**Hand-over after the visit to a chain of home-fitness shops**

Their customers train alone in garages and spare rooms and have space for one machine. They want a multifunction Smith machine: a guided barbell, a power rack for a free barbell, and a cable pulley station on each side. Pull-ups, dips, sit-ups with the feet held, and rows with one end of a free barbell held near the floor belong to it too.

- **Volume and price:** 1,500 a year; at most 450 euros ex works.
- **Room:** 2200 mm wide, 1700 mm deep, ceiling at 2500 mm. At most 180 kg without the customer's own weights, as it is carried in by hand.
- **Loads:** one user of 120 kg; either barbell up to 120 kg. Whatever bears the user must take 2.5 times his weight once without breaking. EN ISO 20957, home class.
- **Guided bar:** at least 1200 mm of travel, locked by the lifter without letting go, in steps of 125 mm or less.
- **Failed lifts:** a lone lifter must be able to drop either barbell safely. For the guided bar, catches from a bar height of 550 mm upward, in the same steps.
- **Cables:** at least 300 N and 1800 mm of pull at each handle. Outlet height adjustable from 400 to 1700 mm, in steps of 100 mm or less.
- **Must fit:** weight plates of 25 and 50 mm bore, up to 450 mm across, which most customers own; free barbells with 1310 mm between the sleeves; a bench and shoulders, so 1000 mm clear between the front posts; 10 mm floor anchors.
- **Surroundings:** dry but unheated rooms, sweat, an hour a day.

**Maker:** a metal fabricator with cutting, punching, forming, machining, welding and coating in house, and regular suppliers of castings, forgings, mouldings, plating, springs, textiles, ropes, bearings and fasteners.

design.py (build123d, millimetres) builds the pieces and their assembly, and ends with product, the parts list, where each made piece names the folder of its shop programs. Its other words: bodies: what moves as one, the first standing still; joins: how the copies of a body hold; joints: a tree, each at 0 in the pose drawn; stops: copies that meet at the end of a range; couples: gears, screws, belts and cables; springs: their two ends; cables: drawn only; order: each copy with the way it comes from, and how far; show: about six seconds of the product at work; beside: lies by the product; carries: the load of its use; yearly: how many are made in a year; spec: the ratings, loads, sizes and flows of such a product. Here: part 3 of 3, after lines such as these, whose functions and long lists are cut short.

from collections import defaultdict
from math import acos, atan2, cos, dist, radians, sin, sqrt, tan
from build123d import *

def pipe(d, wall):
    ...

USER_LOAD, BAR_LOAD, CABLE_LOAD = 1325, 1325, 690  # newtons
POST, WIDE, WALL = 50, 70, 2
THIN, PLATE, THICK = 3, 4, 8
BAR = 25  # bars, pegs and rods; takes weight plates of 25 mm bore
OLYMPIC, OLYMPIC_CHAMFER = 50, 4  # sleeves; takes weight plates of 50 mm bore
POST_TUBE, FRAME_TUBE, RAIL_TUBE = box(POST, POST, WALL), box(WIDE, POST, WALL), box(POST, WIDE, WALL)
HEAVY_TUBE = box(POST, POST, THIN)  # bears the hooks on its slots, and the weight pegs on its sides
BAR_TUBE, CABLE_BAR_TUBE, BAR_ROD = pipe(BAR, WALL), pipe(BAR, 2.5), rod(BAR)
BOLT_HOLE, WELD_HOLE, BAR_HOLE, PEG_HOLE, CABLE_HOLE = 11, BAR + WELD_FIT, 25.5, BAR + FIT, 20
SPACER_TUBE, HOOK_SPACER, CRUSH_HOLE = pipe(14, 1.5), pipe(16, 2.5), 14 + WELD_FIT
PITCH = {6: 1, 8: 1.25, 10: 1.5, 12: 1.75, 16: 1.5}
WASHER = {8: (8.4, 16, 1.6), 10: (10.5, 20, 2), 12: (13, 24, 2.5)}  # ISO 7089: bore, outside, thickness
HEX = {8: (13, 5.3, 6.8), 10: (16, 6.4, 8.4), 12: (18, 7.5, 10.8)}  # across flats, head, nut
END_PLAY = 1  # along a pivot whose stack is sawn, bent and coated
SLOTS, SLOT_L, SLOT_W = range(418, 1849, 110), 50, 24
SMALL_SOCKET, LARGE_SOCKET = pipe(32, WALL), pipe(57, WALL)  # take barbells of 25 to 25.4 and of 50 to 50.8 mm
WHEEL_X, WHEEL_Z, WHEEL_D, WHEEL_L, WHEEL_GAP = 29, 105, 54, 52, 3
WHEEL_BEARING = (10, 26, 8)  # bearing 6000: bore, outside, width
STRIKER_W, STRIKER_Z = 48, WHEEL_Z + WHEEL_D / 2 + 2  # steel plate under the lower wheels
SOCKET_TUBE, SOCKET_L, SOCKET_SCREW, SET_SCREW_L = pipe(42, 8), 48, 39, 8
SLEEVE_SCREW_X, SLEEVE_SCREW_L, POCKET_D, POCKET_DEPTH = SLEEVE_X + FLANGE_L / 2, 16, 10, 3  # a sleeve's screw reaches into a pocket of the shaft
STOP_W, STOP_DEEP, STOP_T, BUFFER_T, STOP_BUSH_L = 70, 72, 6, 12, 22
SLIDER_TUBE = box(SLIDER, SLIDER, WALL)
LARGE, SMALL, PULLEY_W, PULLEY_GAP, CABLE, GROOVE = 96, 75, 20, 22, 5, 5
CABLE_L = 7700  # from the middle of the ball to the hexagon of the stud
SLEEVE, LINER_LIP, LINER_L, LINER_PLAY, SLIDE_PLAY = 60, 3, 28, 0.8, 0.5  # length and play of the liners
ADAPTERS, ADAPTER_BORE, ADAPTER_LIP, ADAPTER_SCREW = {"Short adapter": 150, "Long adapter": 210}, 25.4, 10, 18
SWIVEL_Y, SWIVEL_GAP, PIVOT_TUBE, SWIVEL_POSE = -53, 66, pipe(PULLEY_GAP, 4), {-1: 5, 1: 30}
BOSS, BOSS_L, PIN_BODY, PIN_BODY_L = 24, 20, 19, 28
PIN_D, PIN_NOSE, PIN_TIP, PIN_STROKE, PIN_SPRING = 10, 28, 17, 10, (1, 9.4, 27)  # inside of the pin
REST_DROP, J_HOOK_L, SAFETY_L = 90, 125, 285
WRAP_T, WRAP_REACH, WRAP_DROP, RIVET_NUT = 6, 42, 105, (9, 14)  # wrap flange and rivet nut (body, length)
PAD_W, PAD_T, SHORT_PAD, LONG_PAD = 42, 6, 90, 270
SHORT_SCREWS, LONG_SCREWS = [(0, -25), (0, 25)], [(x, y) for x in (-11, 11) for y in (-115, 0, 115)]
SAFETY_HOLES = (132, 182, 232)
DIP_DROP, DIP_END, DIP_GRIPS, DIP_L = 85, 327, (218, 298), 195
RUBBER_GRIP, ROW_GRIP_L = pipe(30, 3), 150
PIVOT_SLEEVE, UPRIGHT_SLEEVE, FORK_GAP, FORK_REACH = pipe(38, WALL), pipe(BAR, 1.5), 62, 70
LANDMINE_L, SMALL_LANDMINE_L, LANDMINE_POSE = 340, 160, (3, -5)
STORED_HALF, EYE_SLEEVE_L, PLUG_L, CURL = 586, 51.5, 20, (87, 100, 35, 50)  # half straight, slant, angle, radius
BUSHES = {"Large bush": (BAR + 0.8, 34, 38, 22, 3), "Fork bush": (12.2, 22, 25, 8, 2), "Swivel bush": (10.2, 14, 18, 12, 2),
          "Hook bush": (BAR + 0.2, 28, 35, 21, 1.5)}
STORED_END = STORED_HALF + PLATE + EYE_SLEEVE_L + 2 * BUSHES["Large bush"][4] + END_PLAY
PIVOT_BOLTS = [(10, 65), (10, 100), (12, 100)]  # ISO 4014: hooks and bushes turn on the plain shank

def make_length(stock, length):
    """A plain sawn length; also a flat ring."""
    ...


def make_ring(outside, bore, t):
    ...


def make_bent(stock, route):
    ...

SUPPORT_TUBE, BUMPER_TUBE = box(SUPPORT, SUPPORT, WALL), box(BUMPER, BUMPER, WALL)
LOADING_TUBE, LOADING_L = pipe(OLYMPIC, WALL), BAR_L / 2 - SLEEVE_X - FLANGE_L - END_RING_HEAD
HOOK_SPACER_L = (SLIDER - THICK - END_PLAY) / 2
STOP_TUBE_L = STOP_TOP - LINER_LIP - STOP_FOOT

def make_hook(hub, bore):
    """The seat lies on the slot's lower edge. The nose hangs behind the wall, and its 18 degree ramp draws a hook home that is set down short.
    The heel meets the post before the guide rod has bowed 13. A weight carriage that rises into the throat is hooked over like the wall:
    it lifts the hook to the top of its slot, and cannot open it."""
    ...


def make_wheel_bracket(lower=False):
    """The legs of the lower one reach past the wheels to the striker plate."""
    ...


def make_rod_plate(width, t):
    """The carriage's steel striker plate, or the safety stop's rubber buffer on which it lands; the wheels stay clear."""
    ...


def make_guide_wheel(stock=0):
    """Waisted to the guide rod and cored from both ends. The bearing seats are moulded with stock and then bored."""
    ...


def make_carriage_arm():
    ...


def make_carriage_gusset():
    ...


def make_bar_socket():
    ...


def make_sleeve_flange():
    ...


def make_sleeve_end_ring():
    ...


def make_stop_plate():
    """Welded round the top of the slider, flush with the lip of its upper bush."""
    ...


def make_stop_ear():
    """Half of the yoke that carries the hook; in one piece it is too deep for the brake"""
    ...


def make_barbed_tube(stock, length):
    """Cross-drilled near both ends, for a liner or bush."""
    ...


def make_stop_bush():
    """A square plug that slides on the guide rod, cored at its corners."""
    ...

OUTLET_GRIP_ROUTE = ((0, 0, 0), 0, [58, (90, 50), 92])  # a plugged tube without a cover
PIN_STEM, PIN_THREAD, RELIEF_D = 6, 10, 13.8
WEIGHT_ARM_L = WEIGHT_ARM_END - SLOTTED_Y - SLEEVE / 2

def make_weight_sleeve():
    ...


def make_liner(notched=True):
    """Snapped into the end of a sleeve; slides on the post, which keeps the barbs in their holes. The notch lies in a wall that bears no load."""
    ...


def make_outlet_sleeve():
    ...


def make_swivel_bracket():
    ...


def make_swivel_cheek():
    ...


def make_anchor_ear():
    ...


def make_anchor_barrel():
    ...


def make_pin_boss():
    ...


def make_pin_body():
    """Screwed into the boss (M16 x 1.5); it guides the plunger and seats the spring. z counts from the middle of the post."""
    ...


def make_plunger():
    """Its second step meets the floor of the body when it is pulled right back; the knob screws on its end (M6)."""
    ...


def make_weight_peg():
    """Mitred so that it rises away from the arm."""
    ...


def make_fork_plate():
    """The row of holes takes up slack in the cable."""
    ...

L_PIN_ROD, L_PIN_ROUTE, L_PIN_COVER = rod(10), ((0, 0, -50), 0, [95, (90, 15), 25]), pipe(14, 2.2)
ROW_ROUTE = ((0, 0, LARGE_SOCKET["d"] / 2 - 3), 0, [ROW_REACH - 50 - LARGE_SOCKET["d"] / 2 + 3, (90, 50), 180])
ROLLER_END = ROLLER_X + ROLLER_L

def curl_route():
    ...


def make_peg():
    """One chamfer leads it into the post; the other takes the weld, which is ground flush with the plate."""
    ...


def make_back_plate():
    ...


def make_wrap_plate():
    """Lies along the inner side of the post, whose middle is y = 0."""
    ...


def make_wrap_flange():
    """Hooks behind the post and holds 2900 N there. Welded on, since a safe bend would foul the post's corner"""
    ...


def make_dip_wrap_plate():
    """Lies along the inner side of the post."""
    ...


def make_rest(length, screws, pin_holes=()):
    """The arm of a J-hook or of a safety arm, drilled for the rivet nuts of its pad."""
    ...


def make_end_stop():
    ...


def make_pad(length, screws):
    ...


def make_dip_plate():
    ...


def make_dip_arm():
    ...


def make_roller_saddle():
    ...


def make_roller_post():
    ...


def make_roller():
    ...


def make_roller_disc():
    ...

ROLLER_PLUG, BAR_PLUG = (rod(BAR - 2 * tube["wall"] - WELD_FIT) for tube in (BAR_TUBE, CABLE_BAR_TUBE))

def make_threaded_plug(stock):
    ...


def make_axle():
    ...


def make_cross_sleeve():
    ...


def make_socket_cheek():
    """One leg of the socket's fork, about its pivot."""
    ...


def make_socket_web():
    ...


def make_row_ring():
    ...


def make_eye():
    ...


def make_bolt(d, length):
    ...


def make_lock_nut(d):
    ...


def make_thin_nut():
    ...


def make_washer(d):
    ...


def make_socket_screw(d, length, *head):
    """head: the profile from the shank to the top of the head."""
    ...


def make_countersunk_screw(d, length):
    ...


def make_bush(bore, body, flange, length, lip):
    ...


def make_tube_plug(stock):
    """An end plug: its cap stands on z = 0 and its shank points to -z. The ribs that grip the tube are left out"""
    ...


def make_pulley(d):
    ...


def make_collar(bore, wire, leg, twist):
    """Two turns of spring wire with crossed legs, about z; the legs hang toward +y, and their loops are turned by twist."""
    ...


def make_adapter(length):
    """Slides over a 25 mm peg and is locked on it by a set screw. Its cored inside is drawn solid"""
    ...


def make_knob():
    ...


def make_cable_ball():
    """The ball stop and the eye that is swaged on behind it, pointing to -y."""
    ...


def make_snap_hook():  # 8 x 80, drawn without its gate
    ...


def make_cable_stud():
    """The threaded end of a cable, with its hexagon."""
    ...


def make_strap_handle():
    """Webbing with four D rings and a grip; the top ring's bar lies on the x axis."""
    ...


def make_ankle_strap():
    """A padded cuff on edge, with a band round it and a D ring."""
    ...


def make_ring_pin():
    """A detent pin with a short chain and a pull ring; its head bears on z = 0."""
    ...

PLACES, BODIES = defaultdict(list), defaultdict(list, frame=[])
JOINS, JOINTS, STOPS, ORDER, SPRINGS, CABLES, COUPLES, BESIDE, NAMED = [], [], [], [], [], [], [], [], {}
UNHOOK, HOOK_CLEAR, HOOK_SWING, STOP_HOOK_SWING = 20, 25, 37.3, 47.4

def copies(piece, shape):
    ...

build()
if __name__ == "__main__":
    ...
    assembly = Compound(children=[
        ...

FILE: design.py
        *copies("Carriage arm", make_carriage_arm()),  # Carriage arm
        *copies("Carriage gusset", make_carriage_gusset()),  # Carriage gusset
        *copies("Bar socket", make_bar_socket()),  # Bar socket

        *copies("Wheel bracket", make_wheel_bracket()),  # Wheel bracket
        *copies("Lower wheel bracket", make_wheel_bracket(lower=True)),  # Lower wheel bracket
        *copies("Striker plate", make_rod_plate(STRIKER_W, THICK)),  # Striker plate
        *copies("Guide wheel", make_guide_wheel()),  # Guide wheel
        *copies("Wheel spacer", make_length(SPACER_TUBE, WHEEL_L - 2 * WHEEL_BEARING[2])),  # Wheel spacer
        *copies("Wheel shim", make_length(SPACER_TUBE, WHEEL_GAP)),  # Wheel shim
        *copies("Sleeve flange", make_sleeve_flange()),  # Sleeve flange
        *copies("Loading tube", make_length(LOADING_TUBE, LOADING_L)),  # Loading tube
        *copies("Sleeve end ring", make_sleeve_end_ring()),  # Sleeve end ring
        *copies("Stop hook", make_hook(16, 10.5)),  # Stop hook
        *copies("Stop tube", make_barbed_tube(SLIDER_TUBE, STOP_TUBE_L)),  # Stop tube
        *copies("Stop ear", make_stop_ear()),  # Stop ear
        *copies("Stop plate", make_stop_plate()),  # Stop plate
        *copies("Stop buffer", make_rod_plate(STOP_W, BUFFER_T)),  # Stop buffer
        *copies("Stop bush", make_stop_bush()),  # Stop bush
        *copies("Hook spacer", make_length(HOOK_SPACER, HOOK_SPACER_L)),  # Hook spacer
        *copies("Weight sleeve", make_weight_sleeve()),  # Weight sleeve

        *copies("Weight arm", make_length(HEAVY_TUBE, WEIGHT_ARM_L)),  # Weight arm
        *copies("Fork plate", make_fork_plate()),  # Fork plate
        *copies("Weight peg", make_weight_peg()),  # Weight peg
        *copies("Peg ring", make_ring(PIVOT_SLEEVE["d"], WELD_HOLE, PLATE)),  # Peg ring
        *copies("Liner", make_liner()),  # Liner
        *copies("Outlet sleeve", make_outlet_sleeve()),  # Outlet sleeve
        *copies("Swivel bracket", make_swivel_bracket()),  # Swivel bracket
        *copies("Anchor ear", make_anchor_ear()),  # Anchor ear
        *copies("Pin boss", make_pin_boss()),  # Pin boss
        *copies("Outlet grip", make_bent(BAR_TUBE, OUTLET_GRIP_ROUTE)),  # Outlet grip
        *copies("Anchor barrel", make_anchor_barrel()),  # Anchor barrel
        *copies("Pin body", make_pin_body()),  # Pin body
        *copies("Plunger", make_plunger()),  # Plunger
        *copies("Pin spring", make_length(pipe(PIN_SPRING[1], PIN_SPRING[0]), PIN_SPRING[2])),  # Pin spring
        *copies("Pivot tube", make_length(PIVOT_TUBE, SWIVEL_GAP - 2 * BUSHES["Swivel bush"][4] - END_PLAY)),  # Pivot tube
        *copies("Swivel cheek", make_swivel_cheek()),  # Swivel cheek
        *copies("Back plate", make_back_plate()),  # Back plate
        *copies("Peg", make_peg()),  # Peg
        *copies("J-hook arm", make_rest(J_HOOK_L, SHORT_SCREWS)),  # J-hook arm
        *copies("Safety arm", make_rest(SAFETY_L, LONG_SCREWS, SAFETY_HOLES)),  # Safety arm
        *copies("End stop", make_end_stop()),  # End stop
        *copies("Wrap plate", make_wrap_plate()),  # Wrap plate
        *copies("Wrap flange", make_wrap_flange()),  # Wrap flange
        *copies("Short pad", make_pad(SHORT_PAD, SHORT_SCREWS)),  # Short pad
        *copies("Long pad", make_pad(LONG_PAD, LONG_SCREWS)),  # Long pad
        *copies("Dip plate", make_dip_plate()),  # Dip plate
        *copies("Dip arm", make_dip_arm()),  # Dip arm
        *copies("Dip wrap plate", make_dip_wrap_plate()),  # Dip wrap plate
        *copies("Dip tube", make_length(BAR_TUBE, POST + DIP_L)),  # Dip tube
        *copies("Dip grip", make_length(RUBBER_GRIP, DIP_L - 5)),  # Dip grip
        *copies("Roller saddle", make_roller_saddle()),  # Roller saddle
        *copies("Roller post", make_roller_post()),  # Roller post
        *copies("Roller axle", make_length(BAR_TUBE, 2 * ROLLER_END)),  # Roller axle
        *copies("Roller plug", make_threaded_plug(ROLLER_PLUG)),  # Roller plug
        *copies("Roller", make_roller()),  # Roller
        *copies("Roller disc", make_roller_disc()),  # Roller disc
        *copies("L-pin", make_bent(L_PIN_ROD, L_PIN_ROUTE)),  # L-pin
        *copies("L-pin cover", make_length(L_PIN_COVER, L_PIN_ROUTE[2][-1])),  # L-pin cover
        *copies("Axle", make_axle()),  # Axle
        *copies("Cross sleeve", make_cross_sleeve()),  # Cross sleeve
        *copies("Upright sleeve", make_length(UPRIGHT_SLEEVE, FORK_GAP - 2 * BUSHES["Fork bush"][4] - END_PLAY)),  # Upright sleeve
        *copies("Socket cheek", make_socket_cheek()),  # Socket cheek
        *copies("Socket web", make_socket_web()),  # Socket web
        *copies("Large socket", make_length(LARGE_SOCKET, LANDMINE_L)),  # Large socket
        *copies("Small socket", make_length(SMALL_SOCKET, SMALL_LANDMINE_L)),  # Small socket
        *copies("Rowing ring", make_row_ring()),  # Rowing ring
        *copies("Rowing arm", make_bent(BAR_TUBE, ROW_ROUTE)),  # Rowing arm
        *copies("Rowing grip", make_length(RUBBER_GRIP, ROW_GRIP_L)),  # Rowing grip
        *copies("Curl bar", make_bent(CABLE_BAR_TUBE, curl_route())),  # Curl bar
        *copies("Straight bar", make_length(CABLE_BAR_TUBE, 2 * STORED_END)),  # Straight bar
        *copies("Bar plug", make_threaded_plug(BAR_PLUG)),  # Bar plug
        *copies("Bar collar", make_ring(PIVOT_SLEEVE["d"], WELD_HOLE, PLATE)),  # Bar collar
        *copies("Eye sleeve", make_length(PIVOT_SLEEVE, EYE_SLEEVE_L)),  # Eye sleeve
        *copies("Eye", make_eye()),  # Eye
        *copies("End washer", make_ring(PIVOT_SLEEVE["d"], 9, THICK)),  # End washer
        *copies("Bolt M10x25", make_bolt(10, 25)),  # Bolt M10x25
        *copies("Bolt M10x45", make_bolt(10, 45)),  # Bolt M10x45
        *copies("Bolt M10x65", make_bolt(10, 65)),  # Bolt M10x65
        *copies("Bolt M10x70", make_bolt(10, 70)),  # Bolt M10x70
        *copies("Bolt M10x75", make_bolt(10, 75)),  # Bolt M10x75
        *copies("Bolt M10x85", make_bolt(10, 85)),  # Bolt M10x85
        *copies("Bolt M10x90", make_bolt(10, 90)),  # Bolt M10x90
        *copies("Bolt M10x95", make_bolt(10, 95)),  # Bolt M10x95
        *copies("Bolt M10x100", make_bolt(10, 100)),  # Bolt M10x100
        *copies("Bolt M8x60", make_bolt(8, 60)),  # Bolt M8x60
        *copies("Bolt M12x100", make_bolt(12, 100)),  # Bolt M12x100
        *copies("Washer M8", make_washer(8)),  # Washer M8
        *copies("Washer M10", make_washer(10)),  # Washer M10
        *copies("Washer M12", make_washer(12)),  # Washer M12
        *copies("Lock nut M8", make_lock_nut(8)),  # Lock nut M8
        *copies("Lock nut M10", make_lock_nut(10)),  # Lock nut M10
        *copies("Lock nut M12", make_lock_nut(12)),  # Lock nut M12
        *copies("Thin nut M10", make_thin_nut()),  # Thin nut M10
        *copies("Pad screw", make_countersunk_screw(6, 12)),  # Pad screw
        *copies("Long pad screw", make_countersunk_screw(6, 20)),  # Long pad screw
        *copies("Rivet nut", make_ring(RIVET_NUT[0], 6, RIVET_NUT[1])),  # Rivet nut
        *copies("Disc screw", make_countersunk_screw(8, 35)),  # Disc screw
        *copies("Button screw", make_socket_screw(8, 25, (4, 0), (7, 0), (7, 0.7), (5.7, 2.8), (3.2, 4.4))),  # Button screw
        *copies("Set screw", make_socket_screw(8, SET_SCREW_L, (4, 0))),  # Set screw
        *copies("Sleeve screw", make_socket_screw(8, SLEEVE_SCREW_L, (4, 0))),  # Sleeve screw
        *copies("Bearing outer ring", make_ring(WHEEL_BEARING[1], 15.2, WHEEL_BEARING[2])),  # Bearing outer ring
        *copies("Bearing inner ring", make_ring(15.1, WHEEL_BEARING[0], WHEEL_BEARING[2])),  # Bearing inner ring
        *copies("Large pulley", make_pulley(LARGE)),  # Large pulley
        *copies("Large pulley bearing", make_ring(15, 10, PULLEY_GAP)),  # Large pulley bearing
        *copies("Small pulley", make_pulley(SMALL)),  # Small pulley
        *copies("Small pulley bearing", make_ring(15, 10, PULLEY_GAP)),  # Small pulley bearing
        *copies("Large bush", make_bush(*BUSHES["Large bush"])),  # Large bush
        *copies("Fork bush", make_bush(*BUSHES["Fork bush"])),  # Fork bush
        *copies("Swivel bush", make_bush(*BUSHES["Swivel bush"])),  # Swivel bush
        *copies("Hook bush", make_bush(*BUSHES["Hook bush"])),  # Hook bush
        *copies("Plug 25", make_tube_plug(BAR_TUBE)),  # Plug 25
        *copies("Plug 38", make_tube_plug(BUMPER_TUBE)),  # Plug 38
        *copies("Plug 45", make_tube_plug(SUPPORT_TUBE)),  # Plug 45
        *copies("Plug 50", make_tube_plug(POST_TUBE)),  # Plug 50
        *copies("Plug 50x3", make_tube_plug(HEAVY_TUBE)),  # Plug 50x3
        *copies("Plug 70x50", make_tube_plug(FRAME_TUBE)),  # Plug 70x50
        *copies("Short adapter", make_adapter(ADAPTERS["Short adapter"])),  # Short adapter
        *copies("Long adapter", make_adapter(ADAPTERS["Long adapter"])),  # Long adapter
        *copies("Spring collar", make_collar(OLYMPIC, 4, 70, 90)),  # Spring collar
        *copies("Small spring collar", make_collar(BAR, 2.5, 30, 0)),  # Small spring collar
        *copies("Knob", make_knob()),  # Knob
        *copies("Cable ball", make_cable_ball()),  # Cable ball
        *copies("Cable stud", make_cable_stud()),  # Cable stud
        *copies("Snap hook", make_snap_hook()),  # Snap hook
        *copies("Strap handle", make_strap_handle()),  # Strap handle
        *copies("Ankle strap", make_ankle_strap()),  # Ankle strap
        *copies("Ring pin", make_ring_pin()),  # Ring pin
    ])


def made(material, finish, *names, **more):
    return {n: {"folder": n.lower().replace(" ", "_").replace("-", "_"), "material": material, "finish": finish, **more} for n in names}


def bought(what, material, finish, **more):
    return {"bought": what, "material": material, "finish": finish, **more}


def thread(male, d, start, end):
    return [{"male": male, "d": d, "pitch": PITCH[d], "from": [0, 0, start], "to": [0, 0, end]}]


STEEL, STRONG_STEEL = "mild steel S235", "structural steel S355"
HANDLE_SET = f"made-up 5 mm gym cable, {CABLE_L} long, with ball stop, snap hook and webbing handle"
PIECES = {
    **made(STEEL, "light grey paint", "Front post", "Base rail left", "Base rail right", "Foot", "Post ear", "Pulley cheek", "Saddle",
        "Rear upright", "Spigot", "Crossmember", "Lower plate", "Joint plate", "Cradle", "Hanger", "Top beam", "Cable keeper", "Foot cheek",
        "Rod support", "Bumper support", "Gusset", "Bracket clip", "Bracket cheek", "Arch plate", "Holder channel", "Holder arm",
        "Holder large tube", "Holder small tube", "Carriage tube", "Carriage arm", "Carriage gusset", "Bar socket", "Wheel bracket",
        "Stop tube", "Stop ear", "Stop plate", "Weight sleeve", "Weight arm", "Fork plate", "Weight peg", "Outlet sleeve", "Swivel bracket",
        "Anchor ear", "Outlet grip", "Pivot tube", "Swivel cheek", "Back plate", "Peg", "J-hook arm", "Safety arm", "End stop", "Dip plate", "Dip arm",
        "Dip wrap plate", "Roller saddle", "Roller post", "Roller axle", "Roller plug", "Cross sleeve", "Upright sleeve",
        "Socket cheek", "Socket web", "Large socket", "Small socket", "Rowing ring", "Rowing arm", "Short crush tube", "Long crush tube", "Top stop",
        "Lower wheel bracket", "Striker plate", "Peg ring", "Large floor", "Small floor"),
    **made(STRONG_STEEL, "light grey paint", "Slotted post", "Arch", "Straight grip", "Slanted grip", "Wrap plate", "Wrap flange", "Dip tube"),
    **made(STRONG_STEEL, "chrome", "Curl bar", "Straight bar", "Bar hook", "Hook tube"),
    **made(STRONG_STEEL, "zinc steel", "Stop hook"),
    **made(STEEL, "chrome", "Sleeve flange", "Loading tube", "Sleeve end ring", "Bar plug", "Bar collar", "Eye sleeve", "Eye"),
    **made(STEEL, "zinc steel", "Storage peg", "Peg core", "Wheel spacer", "Wheel shim", "Hook spacer", "Anchor barrel", "Roller disc", "L-pin", "Axle", "End washer"),
    **made("steel C45", "chrome", "Guide rod", "Bar shaft"),
    **made(STEEL, "light grey paint", "Pin boss", threads=thread(False, 16, 0, BOSS_L)),
    **made("free-cutting steel 11SMnPb30", "zinc steel", "Pin body", threads=thread(True, 16, SLEEVE / 2 + 1, SLEEVE / 2 + BOSS_L - 3)),
    **made("steel C45", "zinc steel", "Plunger"),
    **made("spring steel", "spring steel", "Pin spring"),
    **made("PA6", "dark grey plastic", "Guide wheel", "Liner"),
    **made("HDPE", "dark grey plastic", "Stop bush"),
    **made("rubber", "black rubber", "Bumper", "Short pad", "Long pad", "Dip grip", "Rowing grip", "Stop buffer", "L-pin cover"),
    **made("foam", "black rubber", "Roller"),
    **{n: {"bought": "ISO4017 " + n.split()[-1]} for n in PLACES if n.startswith("Bolt")},
    **{f"Bolt M{d}x{n}": bought(f"hexagon bolt with plain shank ISO 4014 M{d}x{n}, grade 8.8", "steel", "zinc steel", threads=thread(True, d, 2 * d + 6 - n, -n))
       for d, n in PIVOT_BOLTS},
    **{f"Washer M{d}": {"bought": f"ISO7089 M{d}"} for d in WASHER},
    **{f"Lock nut M{d}": {"bought": f"ISO10511 M{d}"} for d in HEX},
    "Thin nut M10": {"bought": "ISO4035 M10"},
    "Pad screw": {"bought": "ISO10642 M6x12"},
    "Long pad screw": {"bought": "ISO10642 M6x20"},
    "Rivet nut": bought("flush rivet nut M6, hole 9, length 14", "steel", "zinc steel", threads=thread(False, 6, 0, RIVET_NUT[1])),
    "Disc screw": {"bought": "ISO10642 M8x35"},
    "Button screw": {"bought": "ISO7380 M8x25"},
    "Set screw": {"bought": f"ISO4026 M8x{SET_SCREW_L}"},
    "Sleeve screw": {"bought": f"ISO4026 M8x{SLEEVE_SCREW_L}"},
    **{f"Bearing {ring} ring": {"bought": "BEARING 6000"} for ring in ("outer", "inner")},
    **{n + part: bought(f"cable pulley {d} with ball bearing, bore 10", material, finish) for n, d in (("Large pulley", LARGE), ("Small pulley", SMALL))
       for part, material, finish in (("", "PA6", "black plastic"), (" bearing", "steel", "zinc steel"))},
    **{n: bought(f"flanged plain bush {int(b[0])} x {b[1]} x {b[3]}", "acetal (POM)" if n == "Hook bush" else "PA6", "black plastic") for n, b in BUSHES.items()},
    **{n: bought("ribbed tube plug " + n.split()[-1], "PP", "black plastic") for n in PLACES if n.startswith("Plug")},
    "Spring collar": bought("spring clip collar for 50 mm barbell sleeves", "spring steel", "chrome"),
    "Small spring collar": bought("spring clip collar for 25 mm bars", "spring steel", "chrome"),
    **{n: bought(f"moulded Olympic adapter sleeve 25 to 50 x {length}, tapped M8", "PP", "dark grey plastic", grams=round(0.8 * length),
                 threads=[{"male": False, "d": 8, "pitch": PITCH[8], "from": [0, ADAPTER_BORE / 2, ADAPTER_SCREW], "to": [0, OLYMPIC / 2, ADAPTER_SCREW]}])
       for n, length in ADAPTERS.items()},
    "Knob": bought("mushroom knob 42 with brass insert M6", "PA6", "black plastic", threads=thread(False, 6, 0, PIN_THREAD + 2)),
    "Cable ball": bought(HANDLE_SET, "PA6", "black plastic"),
    "Cable stud": bought("swaged M10 stud of a made-up 5 mm gym cable", "steel", "zinc steel", threads=thread(True, 10, 25, -20)),
    "Snap hook": bought(HANDLE_SET, "steel", "zinc steel"),
    "Strap handle": bought(HANDLE_SET, "fabric", "dark grey plastic", grams=220),
    "Ankle strap": bought("padded ankle strap with D ring", "fabric", "dark grey plastic", grams=120),
    "Ring pin": bought("detent pin 6 x 35 with chain and ring", "steel", "zinc steel"),
}

product = {
    "name": "Smith machine with rack and two cable stations",
    "yearly": 1500,
    "pieces": PIECES,
    "bodies": BODIES,
    # Welds are MIG fillets, made in jigs before coating; those of the crush tubes are ground flush.
    # Threads without a self-locking nut take thread locker, which is not listed as a join
    "joins": JOINS,
    "joints": JOINTS,
    "stops": STOPS,
    "couples": COUPLES,
    "springs": SPRINGS,
    "cables": CABLES,
    "order": ORDER,
    "beside": BESIDE,
    "carries": [{"on": [f"{piece}-{n}" for n in numbers], "newtons": newtons} for piece, numbers, newtons in [
        ("Straight grip", (1, 2), USER_LOAD), ("Dip tube", (2, 4), USER_LOAD), ("Loading tube", (1, 2), BAR_LOAD), ("Stop buffer", (1, 2), BAR_LOAD),
        ("J-hook arm", (1, 2), BAR_LOAD), ("Safety arm", (1, 2), BAR_LOAD), ("Weight peg", (1, 2, 3, 4), 2 * CABLE_LOAD)]],
    "spec": {"size": [1990, 1500, 2200], "grams": 163000},
    "show": [
        {"move": {"barbell": UNHOOK}, "seconds": 0.3},
        {"move": {"hooks": HOOK_CLEAR}, "seconds": 0.4},
        {"move": {"barbell": -7 * SLOTS.step}, "seconds": 1.2},
        {"move": {"barbell": UNHOOK}, "seconds": 1.2},
        {"move": {"hooks": 0}, "seconds": 0.4},
        {"move": {"barbell": 0}, "seconds": 0.3},
        {"move": {"pull left": 1000, "pull right": 1000}, "seconds": 1.2},
        {"move": {"pull left": 0, "pull right": 0}, "seconds": 1.2},
    ],
}
